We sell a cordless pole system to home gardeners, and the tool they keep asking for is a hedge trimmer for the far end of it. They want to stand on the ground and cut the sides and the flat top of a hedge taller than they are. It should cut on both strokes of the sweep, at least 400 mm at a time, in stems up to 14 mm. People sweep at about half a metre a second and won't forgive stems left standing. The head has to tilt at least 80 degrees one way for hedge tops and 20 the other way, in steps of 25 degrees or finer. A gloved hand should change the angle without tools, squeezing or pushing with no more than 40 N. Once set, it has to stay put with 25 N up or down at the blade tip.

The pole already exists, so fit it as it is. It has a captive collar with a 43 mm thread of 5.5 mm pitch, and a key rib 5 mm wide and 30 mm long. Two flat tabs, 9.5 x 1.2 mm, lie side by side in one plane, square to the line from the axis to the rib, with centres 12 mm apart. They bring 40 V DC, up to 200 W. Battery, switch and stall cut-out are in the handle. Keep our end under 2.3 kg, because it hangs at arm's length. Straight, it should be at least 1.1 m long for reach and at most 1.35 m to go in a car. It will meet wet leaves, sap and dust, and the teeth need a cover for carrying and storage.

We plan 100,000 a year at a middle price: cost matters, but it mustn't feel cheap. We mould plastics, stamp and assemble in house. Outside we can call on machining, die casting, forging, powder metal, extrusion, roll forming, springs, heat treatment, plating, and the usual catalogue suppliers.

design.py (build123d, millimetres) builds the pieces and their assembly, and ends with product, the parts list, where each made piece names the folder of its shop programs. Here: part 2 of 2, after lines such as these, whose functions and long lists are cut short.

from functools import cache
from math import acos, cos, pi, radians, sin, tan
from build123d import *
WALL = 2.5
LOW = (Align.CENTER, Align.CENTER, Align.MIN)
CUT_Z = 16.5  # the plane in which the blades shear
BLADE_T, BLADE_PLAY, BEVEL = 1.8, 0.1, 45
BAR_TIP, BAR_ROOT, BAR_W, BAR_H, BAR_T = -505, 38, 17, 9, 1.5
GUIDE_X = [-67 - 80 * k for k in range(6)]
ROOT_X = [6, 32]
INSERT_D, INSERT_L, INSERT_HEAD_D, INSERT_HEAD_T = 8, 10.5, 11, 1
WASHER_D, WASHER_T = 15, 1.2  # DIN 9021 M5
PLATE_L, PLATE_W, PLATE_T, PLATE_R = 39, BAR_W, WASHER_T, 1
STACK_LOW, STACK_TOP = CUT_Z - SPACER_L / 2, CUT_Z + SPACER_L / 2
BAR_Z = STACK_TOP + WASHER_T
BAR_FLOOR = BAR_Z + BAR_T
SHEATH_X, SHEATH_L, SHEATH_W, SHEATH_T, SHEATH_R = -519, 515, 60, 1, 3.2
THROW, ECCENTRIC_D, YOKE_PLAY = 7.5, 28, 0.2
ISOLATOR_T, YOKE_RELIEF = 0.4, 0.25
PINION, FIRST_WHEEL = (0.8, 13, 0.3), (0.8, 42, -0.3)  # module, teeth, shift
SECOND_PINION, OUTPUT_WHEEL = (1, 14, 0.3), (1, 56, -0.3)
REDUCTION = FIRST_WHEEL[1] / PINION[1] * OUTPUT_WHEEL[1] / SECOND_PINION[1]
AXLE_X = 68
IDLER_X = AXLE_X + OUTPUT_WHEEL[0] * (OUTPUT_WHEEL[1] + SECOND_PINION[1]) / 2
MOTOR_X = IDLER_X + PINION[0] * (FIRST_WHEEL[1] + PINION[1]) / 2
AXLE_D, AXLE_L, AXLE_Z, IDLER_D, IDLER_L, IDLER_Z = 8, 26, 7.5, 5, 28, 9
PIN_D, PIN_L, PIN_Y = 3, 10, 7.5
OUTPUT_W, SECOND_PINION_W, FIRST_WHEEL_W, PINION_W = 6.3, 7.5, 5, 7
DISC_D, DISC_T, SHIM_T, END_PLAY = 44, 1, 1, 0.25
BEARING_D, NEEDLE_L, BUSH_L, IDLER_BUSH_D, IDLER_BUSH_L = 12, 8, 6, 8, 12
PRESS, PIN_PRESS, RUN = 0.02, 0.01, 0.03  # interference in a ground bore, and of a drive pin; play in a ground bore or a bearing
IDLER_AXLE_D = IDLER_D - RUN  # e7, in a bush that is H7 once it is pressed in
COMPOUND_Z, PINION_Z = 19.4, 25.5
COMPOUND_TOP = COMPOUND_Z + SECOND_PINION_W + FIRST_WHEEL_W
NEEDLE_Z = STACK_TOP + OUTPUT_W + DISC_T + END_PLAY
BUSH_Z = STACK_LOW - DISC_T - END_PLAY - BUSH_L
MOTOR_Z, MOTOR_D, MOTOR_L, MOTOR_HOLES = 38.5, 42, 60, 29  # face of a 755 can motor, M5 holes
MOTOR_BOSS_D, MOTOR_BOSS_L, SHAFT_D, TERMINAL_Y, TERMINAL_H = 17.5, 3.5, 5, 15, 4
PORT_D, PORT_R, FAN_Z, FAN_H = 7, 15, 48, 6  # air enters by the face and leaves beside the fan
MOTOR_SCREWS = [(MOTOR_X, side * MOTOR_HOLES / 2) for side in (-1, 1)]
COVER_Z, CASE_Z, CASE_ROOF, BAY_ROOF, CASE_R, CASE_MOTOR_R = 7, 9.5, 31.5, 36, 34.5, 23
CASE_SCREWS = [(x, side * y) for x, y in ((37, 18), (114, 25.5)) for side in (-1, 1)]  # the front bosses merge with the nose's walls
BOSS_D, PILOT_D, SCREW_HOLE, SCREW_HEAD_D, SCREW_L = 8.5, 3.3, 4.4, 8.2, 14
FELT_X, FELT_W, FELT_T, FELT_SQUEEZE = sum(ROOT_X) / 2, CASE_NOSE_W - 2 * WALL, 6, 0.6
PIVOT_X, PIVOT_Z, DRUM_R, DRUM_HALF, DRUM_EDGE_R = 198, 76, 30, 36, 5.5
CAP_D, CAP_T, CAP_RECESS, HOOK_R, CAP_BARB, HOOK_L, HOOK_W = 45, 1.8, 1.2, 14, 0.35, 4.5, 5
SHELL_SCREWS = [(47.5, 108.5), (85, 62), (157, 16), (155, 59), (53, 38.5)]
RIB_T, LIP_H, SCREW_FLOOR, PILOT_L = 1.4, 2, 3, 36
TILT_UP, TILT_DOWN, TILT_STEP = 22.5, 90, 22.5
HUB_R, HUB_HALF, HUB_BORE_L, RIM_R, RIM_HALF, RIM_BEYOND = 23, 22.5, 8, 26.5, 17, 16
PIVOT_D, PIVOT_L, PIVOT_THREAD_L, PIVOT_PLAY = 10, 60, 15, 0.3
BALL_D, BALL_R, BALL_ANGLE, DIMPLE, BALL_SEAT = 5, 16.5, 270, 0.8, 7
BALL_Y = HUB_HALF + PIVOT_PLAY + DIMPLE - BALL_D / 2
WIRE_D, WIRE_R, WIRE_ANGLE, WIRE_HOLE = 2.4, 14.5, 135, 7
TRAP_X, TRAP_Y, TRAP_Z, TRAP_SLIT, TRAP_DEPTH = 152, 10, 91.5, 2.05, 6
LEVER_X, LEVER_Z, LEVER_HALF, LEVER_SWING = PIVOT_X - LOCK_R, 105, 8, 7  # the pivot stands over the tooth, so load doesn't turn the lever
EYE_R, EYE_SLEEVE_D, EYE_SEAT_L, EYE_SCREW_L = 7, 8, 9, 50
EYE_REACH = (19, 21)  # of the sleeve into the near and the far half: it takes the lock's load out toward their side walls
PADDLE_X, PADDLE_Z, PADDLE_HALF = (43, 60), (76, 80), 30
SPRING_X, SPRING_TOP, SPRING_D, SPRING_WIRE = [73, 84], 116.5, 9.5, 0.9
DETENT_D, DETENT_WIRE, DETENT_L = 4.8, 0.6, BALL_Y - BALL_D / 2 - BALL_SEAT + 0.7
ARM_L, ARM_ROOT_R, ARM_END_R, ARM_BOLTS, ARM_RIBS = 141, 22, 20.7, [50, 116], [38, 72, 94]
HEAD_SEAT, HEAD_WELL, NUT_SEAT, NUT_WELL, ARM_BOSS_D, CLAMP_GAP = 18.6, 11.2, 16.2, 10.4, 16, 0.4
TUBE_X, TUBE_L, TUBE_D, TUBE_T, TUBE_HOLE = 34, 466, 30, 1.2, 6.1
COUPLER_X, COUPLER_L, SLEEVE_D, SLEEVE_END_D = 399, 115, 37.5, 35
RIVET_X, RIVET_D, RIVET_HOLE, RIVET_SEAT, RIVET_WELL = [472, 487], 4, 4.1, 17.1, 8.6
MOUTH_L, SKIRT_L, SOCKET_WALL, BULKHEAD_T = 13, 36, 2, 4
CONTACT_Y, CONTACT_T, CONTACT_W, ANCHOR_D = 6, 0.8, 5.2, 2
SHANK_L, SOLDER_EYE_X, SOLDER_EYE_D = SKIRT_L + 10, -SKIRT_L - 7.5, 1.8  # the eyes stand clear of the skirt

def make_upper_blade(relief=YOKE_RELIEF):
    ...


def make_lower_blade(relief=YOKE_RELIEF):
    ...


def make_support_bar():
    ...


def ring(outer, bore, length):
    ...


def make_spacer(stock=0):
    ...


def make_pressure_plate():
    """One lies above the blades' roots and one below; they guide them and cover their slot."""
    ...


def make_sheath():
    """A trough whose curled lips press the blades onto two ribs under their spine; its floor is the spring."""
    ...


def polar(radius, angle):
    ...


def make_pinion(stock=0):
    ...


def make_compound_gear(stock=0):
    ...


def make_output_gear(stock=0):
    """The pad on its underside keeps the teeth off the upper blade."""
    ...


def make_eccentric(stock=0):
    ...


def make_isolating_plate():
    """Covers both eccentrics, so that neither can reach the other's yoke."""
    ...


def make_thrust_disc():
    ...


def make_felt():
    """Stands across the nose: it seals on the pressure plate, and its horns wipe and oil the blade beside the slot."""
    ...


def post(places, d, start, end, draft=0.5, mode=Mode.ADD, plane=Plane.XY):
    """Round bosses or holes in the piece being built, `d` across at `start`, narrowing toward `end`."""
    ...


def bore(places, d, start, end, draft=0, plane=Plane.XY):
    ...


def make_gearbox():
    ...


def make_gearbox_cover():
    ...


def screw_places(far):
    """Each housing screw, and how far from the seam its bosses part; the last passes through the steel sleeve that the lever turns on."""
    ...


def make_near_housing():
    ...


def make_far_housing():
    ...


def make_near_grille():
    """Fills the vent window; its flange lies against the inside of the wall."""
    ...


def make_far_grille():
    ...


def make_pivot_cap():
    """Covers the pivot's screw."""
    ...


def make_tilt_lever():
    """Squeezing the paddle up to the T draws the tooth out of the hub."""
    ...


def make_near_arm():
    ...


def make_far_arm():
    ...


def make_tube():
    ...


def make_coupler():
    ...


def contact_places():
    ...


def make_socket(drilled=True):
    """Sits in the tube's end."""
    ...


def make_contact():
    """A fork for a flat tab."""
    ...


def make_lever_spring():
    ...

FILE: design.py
def make_detent_spring():
    return ring(DETENT_D, DETENT_D - 2 * DETENT_WIRE, DETENT_L)


# ---------------------------------------------------------------- bought parts

def make_motor():
    holes = [(0, side * MOTOR_HOLES / 2) for side in (-1, 1)]
    with BuildPart() as part:
        Cylinder(MOTOR_D / 2, MOTOR_L, align=LOW)
        fillet(part.edges().filter_by(GeomType.CIRCLE), 1.5)
        post([(0, 0)], MOTOR_BOSS_D, -MOTOR_BOSS_L, MOTOR_L + MOTOR_BOSS_L, 0)
        with Locations((0, -TERMINAL_Y, MOTOR_L), (0, TERMINAL_Y, MOTOR_L)):
            Box(4.8, 0.8, TERMINAL_H, align=LOW)
        bore([(0, 0)], SHAFT_D + RUN, -MOTOR_BOSS_L, MOTOR_L)
        bore(holes, 5, 0, 8)
        with PolarLocations(PORT_R, 4, 45):
            Cylinder(PORT_D / 2, FAN_Z, align=LOW, mode=Mode.SUBTRACT)
            with Locations((PORT_D / 2, 0, FAN_Z)):
                Box(2 * PORT_D, PORT_D + 1, FAN_H, mode=Mode.SUBTRACT)
    return part.part


def make_root_insert():
    with BuildPart() as part:
        Cylinder(INSERT_D / 2, INSERT_L, align=LOW)
        post([(0, 0)], INSERT_HEAD_D, INSERT_L - INSERT_HEAD_T, INSERT_L, 0)
        Hole(5 / 2)
    return part.part


def make_pivot_axle():
    with BuildPart() as part:
        add(make_dowel(PIVOT_D, PIVOT_L))
        for start, end in ((0, PIVOT_THREAD_L), (PIVOT_L, PIVOT_L - PIVOT_THREAD_L)):
            bore([(0, 0)], 5, start, end)
    return part.part


def make_screw(d, length, head_d, head_h, pointed=False):
    with BuildPart() as part:
        tip = (0.4, 0.8 * d) if pointed else (d / 2 - 0.6, 0.6)
        with BuildSketch(Plane.XZ):
            with BuildLine():
                Polyline((0.2 * head_d, head_h), (0, head_h), (0, -length), (tip[0], -length), (d / 2, tip[1] - length), (d / 2, 0), (head_d / 2, 0), (head_d / 2, 0.15 * head_h))
                RadiusArc((head_d / 2, 0.15 * head_h), (0.2 * head_d, head_h), -0.5 * head_d)
            make_face()
        revolve(axis=Axis.Z)
        with BuildSketch(Plane.XY.offset(head_h)):
            RegularPolygon(0.3 * d, 6, major_radius=False)
        extrude(amount=-0.6 * head_h, mode=Mode.SUBTRACT)
    return part.part


def make_nut(d, flats, height, collar=0):
    with BuildPart() as part:
        with BuildSketch():
            RegularPolygon(flats / 2, 6, major_radius=False)
        extrude(amount=height)
        if collar:
            post([(0, 0)], flats - 0.5, height, height + collar, 20)
        Hole(d / 2)
    return part.part


def make_dowel(d, length):
    with BuildPart() as part:
        Cylinder(d / 2, length, align=LOW)
        chamfer(part.edges().filter_by(GeomType.CIRCLE), 0.3)
    return part.part


def make_blind_rivet(grip):
    with BuildPart() as part:
        post([(0, 0)], 2 * RIVET_D, 0, 1.2, 50)
        post([(0, 0)], RIVET_D, 0, -grip, 0)
        post([(0, 0)], 1.4 * RIVET_D, -grip, -grip - 2.5, 15)
        Hole(1)
    return part.part


if __name__ == "__main__":
    under, toward_far, toward_near = Rot(180, 0, 0), Rot(-90, 0, 0), Rot(90, 0, 0)  # where a part's +z points
    pole = Pos(PIVOT_X, 0, PIVOT_Z)
    socket_x = TUBE_X + TUBE_L
    ball_x, ball_z = polar(BALL_R, radians(BALL_ANGLE))
    screw_seats = [(x, end + SCREW_FLOOR, z) for (x, z), end in screw_places(far=True)]
    pivot_ends = [pole * way * Pos(0, 0, PIVOT_L / 2) for way in (toward_near, toward_far)]
    rivet_grip = RIVET_SEAT - (TUBE_D / 2 - TUBE_T - SOCKET_WALL) + 0.3

    spacer, eccentric, disc, cap = make_spacer(), make_eccentric(), make_thrust_disc(), make_pivot_cap()
    lever_spring, contact, rivet = make_lever_spring(), make_contact(), make_blind_rivet(rivet_grip)
    washer, shim, pin = ring(WASHER_D, 5.3, WASHER_T), ring(10, 5.3, SHIM_T), make_dowel(PIN_D + PIN_PRESS, PIN_L)
    plate, insert = make_pressure_plate(), make_root_insert()
    long_m5, short_m5 = (make_screw(5, length, 9.5, 2.75) for length in (16, 10))
    tapping, lever_screw = (make_screw(4, length, 7.6, 3.3, pointed=True) for length in (SCREW_L, EYE_SCREW_L))
    arm_bolt, lock_nut, arm_nut = make_screw(6, 40, 10.5, 3.3), make_nut(5, 8, 4.7, 1.5), make_nut(6, 10, 5.2)

    assembly = Compound(children=[
        Location() * make_near_housing(),  # Near housing-1
        Location() * make_far_housing(),  # Far housing-1
        Location() * make_near_grille(),  # Near grille-1
        Location() * make_far_grille(),  # Far grille-1
        pole * toward_near * Pos(0, 0, DRUM_HALF - CAP_RECESS) * cap,  # Pivot cap-1
        pole * toward_far * Pos(0, 0, DRUM_HALF - CAP_RECESS) * cap,  # Pivot cap-2
        *[Pos(seat) * toward_far * tapping for seat in screw_seats[:-1]],  # Housing screw
        Pos(screw_seats[-1]) * toward_far * lever_screw,  # Lever screw-1
        Pos(LEVER_X, -EYE_REACH[0], LEVER_Z) * toward_far * ring(EYE_SLEEVE_D, 4.3, sum(EYE_REACH)),  # Lever sleeve-1
        pivot_ends[0] * under * make_pivot_axle(),  # Pivot axle-1
        *[end * washer for end in pivot_ends],  # Pivot washer
        *[end * Pos(0, 0, WASHER_T) * short_m5 for end in pivot_ends],  # Pivot screw
        Location() * make_gearbox(),  # Gearbox-1
        Location() * make_gearbox_cover(),  # Gearbox cover-1
        *[Pos(x, y, COVER_Z) * under * tapping for x, y in CASE_SCREWS],  # Cover screw
        Pos(FELT_X - FELT_T / 2, 0, CASE_Z) * Rot(90, 90, 0) * make_felt(),  # Felt-1
        Pos(MOTOR_X, 0, MOTOR_Z) * make_motor(),  # Motor-1
        Pos(MOTOR_X, 0, PINION_Z) * make_dowel(SHAFT_D, MOTOR_Z + MOTOR_L - PINION_Z),  # Motor shaft-1
        *[Pos(x, y, BAY_ROOF - WALL) * under * short_m5 for x, y in MOTOR_SCREWS],  # Motor screw
        Pos(MOTOR_X, 0, PINION_Z + PINION_W) * Rot(0, 180, 0) * make_pinion(),  # Pinion-1
        Pos(IDLER_X, 0, IDLER_Z) * make_dowel(IDLER_AXLE_D, IDLER_L),  # Idler axle-1
        Pos(IDLER_X, 0, COMPOUND_Z) * Rot(0, 0, 180 / SECOND_PINION[1]) * make_compound_gear(),  # Compound gear-1
        Pos(IDLER_X, 0, COMPOUND_Z) * ring(IDLER_BUSH_D + PRESS, IDLER_D, IDLER_BUSH_L),  # Idler bush-1
        *[Pos(IDLER_X, 0, z) * shim for z in (COMPOUND_TOP + END_PLAY, COMPOUND_Z - SHIM_T - END_PLAY)],  # Wear washer
        Pos(AXLE_X, 0, NEEDLE_Z) * ring(BEARING_D, AXLE_D + RUN, NEEDLE_L),  # Needle bearing-1
        Pos(AXLE_X, 0, BUSH_Z) * ring(BEARING_D, AXLE_D + RUN, BUSH_L),  # Bush-1
        Pos(AXLE_X, 0, AXLE_Z) * make_dowel(AXLE_D, AXLE_L),  # Main axle-1
        Pos(AXLE_X, 0, STACK_TOP) * make_output_gear(),  # Output gear-1
        *[Pos(AXLE_X, side * PIN_Y, STACK_LOW) * pin for side in (-1, 1)],  # Drive pin
        Pos(AXLE_X, 0, CUT_Z + ISOLATOR_T / 2) * eccentric,  # Eccentric-1
        Pos(AXLE_X, 0, CUT_Z - ISOLATOR_T / 2) * make_isolating_plate(),  # Isolating plate-1
        Pos(AXLE_X, 0, STACK_LOW) * Rot(0, 0, 180) * eccentric,  # Eccentric-2
        *[Pos(AXLE_X, 0, z) * disc for z in (STACK_TOP + OUTPUT_W, STACK_LOW - DISC_T)],  # Thrust disc

        Pos(AXLE_X + THROW, 0, CUT_Z + BLADE_PLAY / 2) * make_upper_blade(),  # Upper blade-1
        Pos(AXLE_X - THROW, 0, CUT_Z - BLADE_PLAY / 2) * under * make_lower_blade(),  # Lower blade-1
        Pos(0, 0, BAR_Z) * make_support_bar(),  # Support bar-1

        *[Pos(x, 0, STACK_LOW) * spacer for x in GUIDE_X + ROOT_X],  # Spacer
        *[Pos(x, 0, STACK_TOP) * washer for x in GUIDE_X],  # Upper washer
        *[Pos(x, 0, STACK_LOW - WASHER_T) * washer for x in GUIDE_X],  # Lower washer
        *[Pos(x, 0, STACK_LOW - WASHER_T) * under * long_m5 for x in GUIDE_X],  # Guide bolt
        *[Pos(x, 0, BAR_FLOOR) * lock_nut for x in GUIDE_X],  # Guide nut
        *[Pos(sum(ROOT_X) / 2, 0, z) * plate for z in (STACK_LOW - PLATE_T, STACK_TOP)],  # Pressure plate
        *[Pos(x, 0, STACK_LOW - PLATE_T) * under * long_m5 for x in ROOT_X],  # Root bolt
        *[Pos(x, 0, BAR_FLOOR) * insert for x in ROOT_X],  # Root insert
        Pos(SHEATH_X, 0, CUT_Z) * make_sheath(),  # Sheath-1
        Location() * make_tilt_lever(),  # Tilt lever-1
        *[Pos(x, 0, PADDLE_Z[1]) * lever_spring for x in SPRING_X],  # Lever spring
        pole * make_near_arm(),  # Near arm-1
        pole * make_far_arm(),  # Far arm-1
        *[pole * Pos(x, -HEAD_SEAT, 0) * toward_near * arm_bolt for x in ARM_BOLTS],  # Arm bolt
        *[pole * Pos(x, NUT_SEAT, 0) * toward_far * arm_nut for x in ARM_BOLTS],  # Arm nut
        pole * Pos(ball_x, BALL_SEAT, ball_z) * toward_far * make_detent_spring(),  # Detent spring-1
        pole * Pos(ball_x, BALL_Y, ball_z) * Sphere(BALL_D / 2),  # Detent ball-1
        pole * Pos(TUBE_X, 0, 0) * make_tube(),  # Tube-1
        pole * Pos(COUPLER_X, 0, 0) * make_coupler(),  # Coupler-1
        pole * Pos(socket_x, 0, 0) * make_socket(),  # Socket-1
        *[pole * Pos(socket_x, 0, 0) * place * contact for place in contact_places()],  # Contact
        *[pole * Pos(x, 0, -RIVET_SEAT) * under * rivet for x in RIVET_X],  # Rivet
    ])

    def copies(name, count):
        return [f"{name}-{k + 1}" for k in range(count)]

    def made(name, material, finish, **more):
        return {name: {"folder": name.lower().replace(" ", "_"), "material": material, "finish": finish, **more}}

    def put(names, way, travel):
        return [{"put": [name] if isinstance(name, str) else name, "from": way, "travel": travel} for name in names]

    def at(x, y=0, z=0):
        """A point of the pole."""
        return [PIVOT_X + x, y, PIVOT_Z + z]

    def wire(side, colour):
        """From a contact through tube and hub, with slack in the near cheek, and through the trap to the motor's terminal."""
        hole_x, hole_z = polar(WIRE_R + side * WIRE_D / 2, radians(WIRE_ANGLE))
        trap_y, terminal_z = -TRAP_Y - TRAP_DEPTH / 2 + side * WIRE_D / 2, MOTOR_Z + MOTOR_L + TERMINAL_H / 2
        return {"d": WIRE_D, "finish": f"{colour} plastic", "through": [
            ["pole", at(socket_x + SOLDER_EYE_X, side * CONTACT_Y), LEFT],
            ["pole", at(RIVET_X[0] - 50, side * 2, 7), LEFT],
            ["pole", at(TUBE_X, side * 2, 7), LEFT],
            ["pole", at(0, -5, 13 + side * 1.5), LEFT],
            ["pole", at(hole_x, -HUB_HALF, hole_z), NEAR],
            ["head", at(6 + side * 1.5, -25, 18), UP],
            ["head", at(-4, -25, 23 + side * 1.5), LEFT],
            ["head", at(-20, -22 + side * 1.5, 19.5), [-1, 0.5, 0]],
            ["head", [165, trap_y - 1, 94.5], LEFT],
            ["head", [TRAP_X, trap_y, TRAP_Z], LEFT],
            ["head", [MOTOR_X + 22, -7 + side * 7, terminal_z], [0, 1, 0] if side > 0 else [-1, 0, 1]],
            ["head", [MOTOR_X + 2, side * TERMINAL_Y, terminal_z], LEFT]]}

    LEFT, RIGHT, NEAR, FAR, DOWN, UP = [-1, 0, 0], [1, 0, 0], [0, -1, 0], [0, 1, 0], [0, 0, -1], [0, 0, 1]
    GREEN, BLACK, NYLON = "#7cc92a plastic", "black plastic", "PA6-GF30"
    guides, roots, shell_screws = len(GUIDE_X), len(ROOT_X), copies("Housing screw", len(SHELL_SCREWS))
    motor = "brushed DC motor 755, 40 V 200 W, 19000 rpm, with fan"
    pole_parts = ["Near arm-1", "Far arm-1", "Tube-1", "Coupler-1", "Socket-1", "Detent spring-1",
                  *copies("Arm bolt", 2), *copies("Arm nut", 2), *copies("Contact", 2), *copies("Rivet", 2)]

    product = {
        "name": "Pole hedge trimmer attachment",
        "yearly": 100000,
        "stands": False,
        "part_of": "cordless pole hedge trimmer",
        "pieces": {
            **made("Near housing", NYLON, GREEN),
            **made("Far housing", NYLON, GREEN),
            **made("Near grille", NYLON, BLACK),
            **made("Far grille", NYLON, BLACK),
            **made("Pivot cap", "PP", "#2c2d30 plastic"),
            **made("Gearbox", NYLON, BLACK),
            **made("Gearbox cover", NYLON, BLACK),
            **made("Felt", "felt", "felt"),
            **made("Pinion", "sintered steel", "steel"),
            **made("Compound gear", "sintered steel", "steel"),
            **made("Output gear", "sintered steel", "steel"),
            **made("Eccentric", "sintered steel", "steel"),
            **made("Spacer", "sintered steel", "steel"),
            **made("Thrust disc", "spring steel", "steel"),
            **made("Isolating plate", "spring steel", "steel"),
            **made("Pressure plate", "spring steel", "steel"),
            **made("Upper blade", "tool steel O1", "steel"),
            **made("Lower blade", "tool steel O1", "steel"),
            **made("Support bar", "structural steel S355", "#e8392f paint"),
            **made("Sheath", "PVC", BLACK, flexible=True),
            **made("Tilt lever", NYLON, BLACK),
            **made("Lever spring", "stainless steel 304", "stainless steel"),
            **made("Detent spring", "stainless steel 304", "stainless steel"),
            **made("Near arm", NYLON, GREEN),
            **made("Far arm", NYLON, GREEN),
            **made("Tube", "aluminium 6063-T6", "aluminium"),
            **made("Coupler", NYLON, "#303236 plastic"),
            **made("Socket", "PBT-GF30 V0", BLACK),
            **made("Contact", "phosphor bronze", "tin"),
            "Motor": {"bought": motor, "finish": "zinc steel", "material": "steel", "grams": 280, "threads": [
                {"male": False, "d": 5, "pitch": 0.8, "from": [0, side * MOTOR_HOLES / 2, 0], "to": [0, side * MOTOR_HOLES / 2, 8]} for side in (-1, 1)]},
            "Motor shaft": {"bought": motor, "finish": "steel", "material": "steel", "grams": 12},
            "Needle bearing": {"bought": "drawn cup needle bearing HK0808, 8 x 12 x 8", "finish": "steel", "material": "steel", "grams": 3},
            "Bush": {"bought": "oil-filled bronze bush DIN 1850-3, 8 x 12 x 6, bore E7", "finish": "bronze", "material": "sintered bronze", "grams": 3},
            "Idler bush": {"bought": "oil-filled bronze bush ISO 2795, 5 x 8 x 12, G7 / s7", "finish": "bronze", "material": "sintered bronze", "grams": 2.5},
            "Main axle": {"bought": "hardened dowel pin 8 x 26, h6", "finish": "steel", "material": "steel", "grams": 10},
            "Idler axle": {"bought": "hardened and ground pin 5 x 28, e7", "finish": "steel", "material": "steel", "grams": 4},
            "Pivot axle": {"bought": "round steel spacer 10 x 60, h9, tapped M5 at both ends", "finish": "zinc steel", "material": "steel", "grams": 33, "threads": [
                {"male": False, "d": 5, "pitch": 0.8, "from": [0, 0, z], "to": [0, 0, abs(z - PIVOT_THREAD_L)]} for z in (0, PIVOT_L)]},
            "Lever sleeve": {"bought": "steel spacer sleeve 8 x 4.3 x 40", "finish": "zinc steel", "material": "steel", "grams": 11},
            "Root insert": {"bought": "headed, knurled steel insert M5, 8 x 10.5", "finish": "blackened steel", "material": "steel", "grams": 3, "threads": [
                {"male": False, "d": 5, "pitch": 0.8, "from": [0, 0, 0], "to": [0, 0, INSERT_L]}]},
            "Drive pin": {"bought": "hardened dowel pin 3 x 10, p6", "finish": "steel", "material": "steel", "grams": 0.6},
            **{name: {"bought": "hardened wide washer DIN 9021 M5", "finish": "zinc steel", "material": "steel", "grams": 1.5}
               for name in ("Upper washer", "Lower washer", "Pivot washer")},
            "Rivet": {"bought": "blind rivet ISO 15977, 4 x 10", "finish": "aluminium", "material": "aluminium", "grams": 0.5, "set": True},
            "Wear washer": {"bought": "ISO7089 M5"},
            "Detent ball": {"bought": "BALL 5"},
            "Housing screw": {"bought": "TAPPING 4x14"},
            "Cover screw": {"bought": "TAPPING 4x14"},
            "Lever screw": {"bought": "TAPPING 4x50"},
            "Motor screw": {"bought": "ISO7380 M5x10"},  # with a thread-locking patch
            "Pivot screw": {"bought": "ISO7380 M5x10"},  # with a thread-locking patch
            "Guide bolt": {"bought": "ISO7380 M5x16", "finish": "zinc steel"},
            "Guide nut": {"bought": "ISO7040 M5"},
            "Root bolt": {"bought": "ISO7380 M5x16", "finish": "zinc steel"},  # with a thread-locking patch
            "Arm bolt": {"bought": "ISO7380 M6x40", "finish": "blackened steel"},  # with a thread-locking patch
            "Arm nut": {"bought": "ISO4032 M6"},
        },
        "bodies": {
            "head": ["Near housing-1"],
            "rotor": ["Motor shaft-1", "Pinion-1"],
            "idler": ["Compound gear-1", "Idler bush-1"],
            # The thrust discs are loose on the axle, and only drag along with it
            "crank": ["Main axle-1", "Output gear-1", "Isolating plate-1", *copies("Eccentric", 2), *copies("Drive pin", 2), *copies("Thrust disc", 2)],
            "upper blade": ["Upper blade-1"],
            "lower blade": ["Lower blade-1"],
            "sheath": ["Sheath-1"],
            "lever": ["Tilt lever-1"],
            "pole": pole_parts,
            "ball": ["Detent ball-1"],
        },
        "joins": [
            ["Near grille-1", "Near housing-1", "weld"], ["Far grille-1", "Far housing-1", "weld"],  # ultrasonic, on a ridge that melts away
            ["Pivot cap-1", "Near housing-1", "snap"], ["Pivot cap-2", "Far housing-1", "snap"],
            ["Needle bearing-1", "Gearbox-1", "press"], ["Idler axle-1", "Gearbox-1", "press"], ["Bush-1", "Gearbox cover-1", "press"],
            ["Pinion-1", "Motor shaft-1", "press"], ["Main axle-1", "Output gear-1", "press"], ["Idler bush-1", "Compound gear-1", "press"],
            *[[name, "Output gear-1", "press"] for name in copies("Drive pin", 2)],
            *[[name, "Gearbox-1", "press"] for name in copies("Root insert", roots)],
            *[["Socket-1", name, "overmould"] for name in copies("Contact", 2)],
            *[[name, held, "stake"] for name in copies("Rivet", 2) for held in ("Coupler-1", "Socket-1")],  # blind rivets, pulled through coupler, tube and socket
        ],
        "joints": [
            {"name": "sheath", "type": "slide", "on": "head", "moves": "sheath", "at": [SHEATH_X, 0, CUT_Z], "axis": LEFT, "range": [0, SHEATH_L + 10], "loose": True},
            {"name": "motor", "type": "hinge", "on": "head", "moves": "rotor", "at": [MOTOR_X, 0, MOTOR_Z], "axis": UP},
            {"name": "idler", "type": "hinge", "on": "head", "moves": "idler", "at": [IDLER_X, 0, COMPOUND_Z], "axis": UP},
            {"name": "crank", "type": "hinge", "on": "head", "moves": "crank", "at": [AXLE_X, 0, CUT_Z], "axis": UP},
            {"name": "upper blade", "type": "slide", "on": "head", "moves": "upper blade", "at": [0, 0, CUT_Z], "axis": LEFT, "range": [0, 2 * THROW]},
            {"name": "lower blade", "type": "slide", "on": "head", "moves": "lower blade", "at": [0, 0, CUT_Z], "axis": RIGHT, "range": [0, 2 * THROW]},
            {"name": "lever", "type": "hinge", "on": "head", "moves": "lever", "at": [LEVER_X, 0, LEVER_Z], "axis": FAR, "range": [0, LEVER_SWING]},
            {"name": "tilt", "type": "hinge", "on": "head", "moves": "pole", "at": at(0), "axis": FAR, "range": [-TILT_UP, TILT_DOWN],
             "after": {"lever": LEVER_SWING}, "holds_by": ["Tilt lever-1", "Near arm-1"], "lifted": True},
            {"name": "ball", "type": "slide", "on": "pole", "moves": "ball", "at": at(ball_x, BALL_Y, ball_z), "axis": FAR, "range": [-DIMPLE - 0.2, 0]},
        ],
        "stops": [
            {"joint": "lever", "at": 0, "between": ["Tilt lever-1", "Near arm-1"]},
            {"joint": "lever", "at": LEVER_SWING, "between": ["Tilt lever-1", "Near housing-1"]},
            *[{"joint": "tilt", "at": angle, "between": ["Near arm-1", "Near housing-1"]} for angle in (-TILT_UP, TILT_DOWN)],
        ],
        "couples": [
            {"follows": "idler", "drive": "motor", "ratio": -PINION[1] / FIRST_WHEEL[1], "between": ["Compound gear-1", "Pinion-1"]},
            {"follows": "crank", "drive": "idler", "ratio": -SECOND_PINION[1] / OUTPUT_WHEEL[1], "between": ["Output gear-1", "Compound gear-1"]},
        ],
        "loops": [{"between": [blade, "crank"], "type": "slot", "along": FAR, "at": [AXLE_X + side * THROW, 0, CUT_Z + side * BLADE_T / 2], "axis": UP}
                  for blade, side in (("upper blade", 1), ("lower blade", -1))],
        # The ball only marks each position with a click: a hand turns the head, and the lever's tooth holds it.
        "followers": [{"joint": "ball", "between": ["Detent ball-1", "Far housing-1"], "toward": 1}],
        "springs": [
            *[{"copy": name, "from": ["lever", [x, 0, PADDLE_Z[1]]], "to": ["head", [x, 0, SPRING_TOP]]} for name, x in zip(copies("Lever spring", 2), SPRING_X)],
            {"copy": "Detent spring-1", "from": ["pole", at(ball_x, BALL_SEAT, ball_z)], "to": ["ball", at(ball_x, BALL_SEAT + DETENT_L, ball_z)]},
        ],
        # 16 AWG, soldered at both ends, and both laid in the open near half. Battery, switch and stall cut-out are in the handle, and close the circuit across the contacts.
        "cables": [wire(-1, "red"), wire(1, "black")],
        "order": [
            {"group": "output", "steps": [{"put": ["Output gear-1"]}, *put([copies("Drive pin", 2)], DOWN, 15), *put(["Main axle-1", "Thrust disc-1"], UP, 30)]},
            {"group": "idler", "steps": [{"put": ["Compound gear-1"]}, *put(["Idler bush-1"], DOWN, 15)]},
            {"group": "motor", "steps": [{"put": ["Motor-1", "Motor shaft-1"]}, *put(["Pinion-1"], DOWN, 15)]},
            {"group": "cover", "steps": [{"put": ["Gearbox cover-1"]}, *put(["Bush-1", "Felt-1"], UP, 15)]},
            {"group": "drive", "steps": [  # built upside down, on a jig whose pins stand in the bar's holes until the bolts replace them
                {"put": ["Gearbox-1"]},
                *put(["Needle bearing-1", "Idler axle-1"], DOWN, 35),
                *put([copies("Root insert", roots), "@motor"], UP, 25),
                *put([copies("Motor screw", 2), "Wear washer-1", "@idler", "Wear washer-2", "@output", "Support bar-1", "Pressure plate-2",
                      copies("Upper washer", guides), copies("Spacer", guides + roots), "Eccentric-1", "Upper blade-1", "Isolating plate-1", "Eccentric-2", "Lower blade-1",
                      "Pressure plate-1", copies("Root bolt", roots), copies("Lower washer", guides), copies("Guide bolt", guides)], DOWN, 40),
                *put([copies("Guide nut", guides)], UP, 15),
                *put(["Thrust disc-2", "@cover", copies("Cover screw", len(CASE_SCREWS))], DOWN, 25)]},
            {"group": "plug", "steps": [{"put": copies("Contact", 2)}, *put(["Socket-1"], LEFT, 30)]},  # moulded round them
            {"group": "pole", "steps": [
                {"put": ["Tube-1"]},
                *put(["@plug", "Coupler-1"], RIGHT, COUPLER_L + 10),
                *put([copies("Rivet", 2)], DOWN, 15),
                *put(["Near arm-1"], NEAR, 30),
                *put(["Far arm-1"], FAR, 30),
                *put([copies("Arm bolt", 2)], NEAR, 50),
                *put([copies("Arm nut", 2), "Detent spring-1", "Detent ball-1"], FAR, 25)]},
            {"group": "lever", "steps": [{"put": ["Tilt lever-1"]}, *put([copies("Lever spring", 2)], UP, 15)]},
            {"group": "far half", "steps": [{"put": ["Far housing-1"]}, *put(["Far grille-1"], NEAR, 45)]},
            {"put": ["Near housing-1"]},
            *put(["Near grille-1", "Lever sleeve-1", "@drive", "@lever"], FAR, 70),
            {"put": ["@pole"], "path": [[4, 0, 0], [0, 70, 0]]},  # laid in, then pushed forward onto the lever's tooth
            *put(["Pivot axle-1", "@far half", shell_screws, "Lever screw-1"], FAR, 70),
            *put(["Pivot washer-1", "Pivot screw-1"], NEAR, 15),
            *put(["Pivot washer-2", "Pivot screw-2", "Pivot cap-2"], FAR, 15),
            *put(["Pivot cap-1"], NEAR, 15),
            *put(["Sheath-1"], LEFT, SHEATH_L + 10),
        ],
        "show": [
            {"move": {"sheath": SHEATH_L + 10}, "seconds": 1},
            {"move": {"motor": 3 * 360 * REDUCTION}, "seconds": 3, "steady": True},
            {"move": {"lever": LEVER_SWING}, "seconds": 0.4},
            {"move": {"tilt": 2 * TILT_STEP + TILT_UP}, "seconds": 1.2},
            {"move": {"lever": 0}, "seconds": 0.4},
        ],
        "spec": {"volts": 40, "watts": 200, "size": [1231, 82, 122], "grams": 2100,
                 "work": [{"drive": "motor", "by": "motor", "out": "crank", "travel": 360 / REDUCTION, "newtons": 2 * 60 * THROW, "rated": 100}],  # 60 N on each blade when running
                 "loads": [{"joint": "crank", "newton_metres": 10}, {"joint": "tilt", "newton_metres": 25},  # the motor stalled; the head's weight and 30 N at the tip
                           *[{"on": "Support bar-1", "newtons": 30, "way": way, "at": [BAR_TIP / 2, 0, BAR_FLOOR]} for way in (FAR, DOWN)]]},  # sweeping a hedge
    }
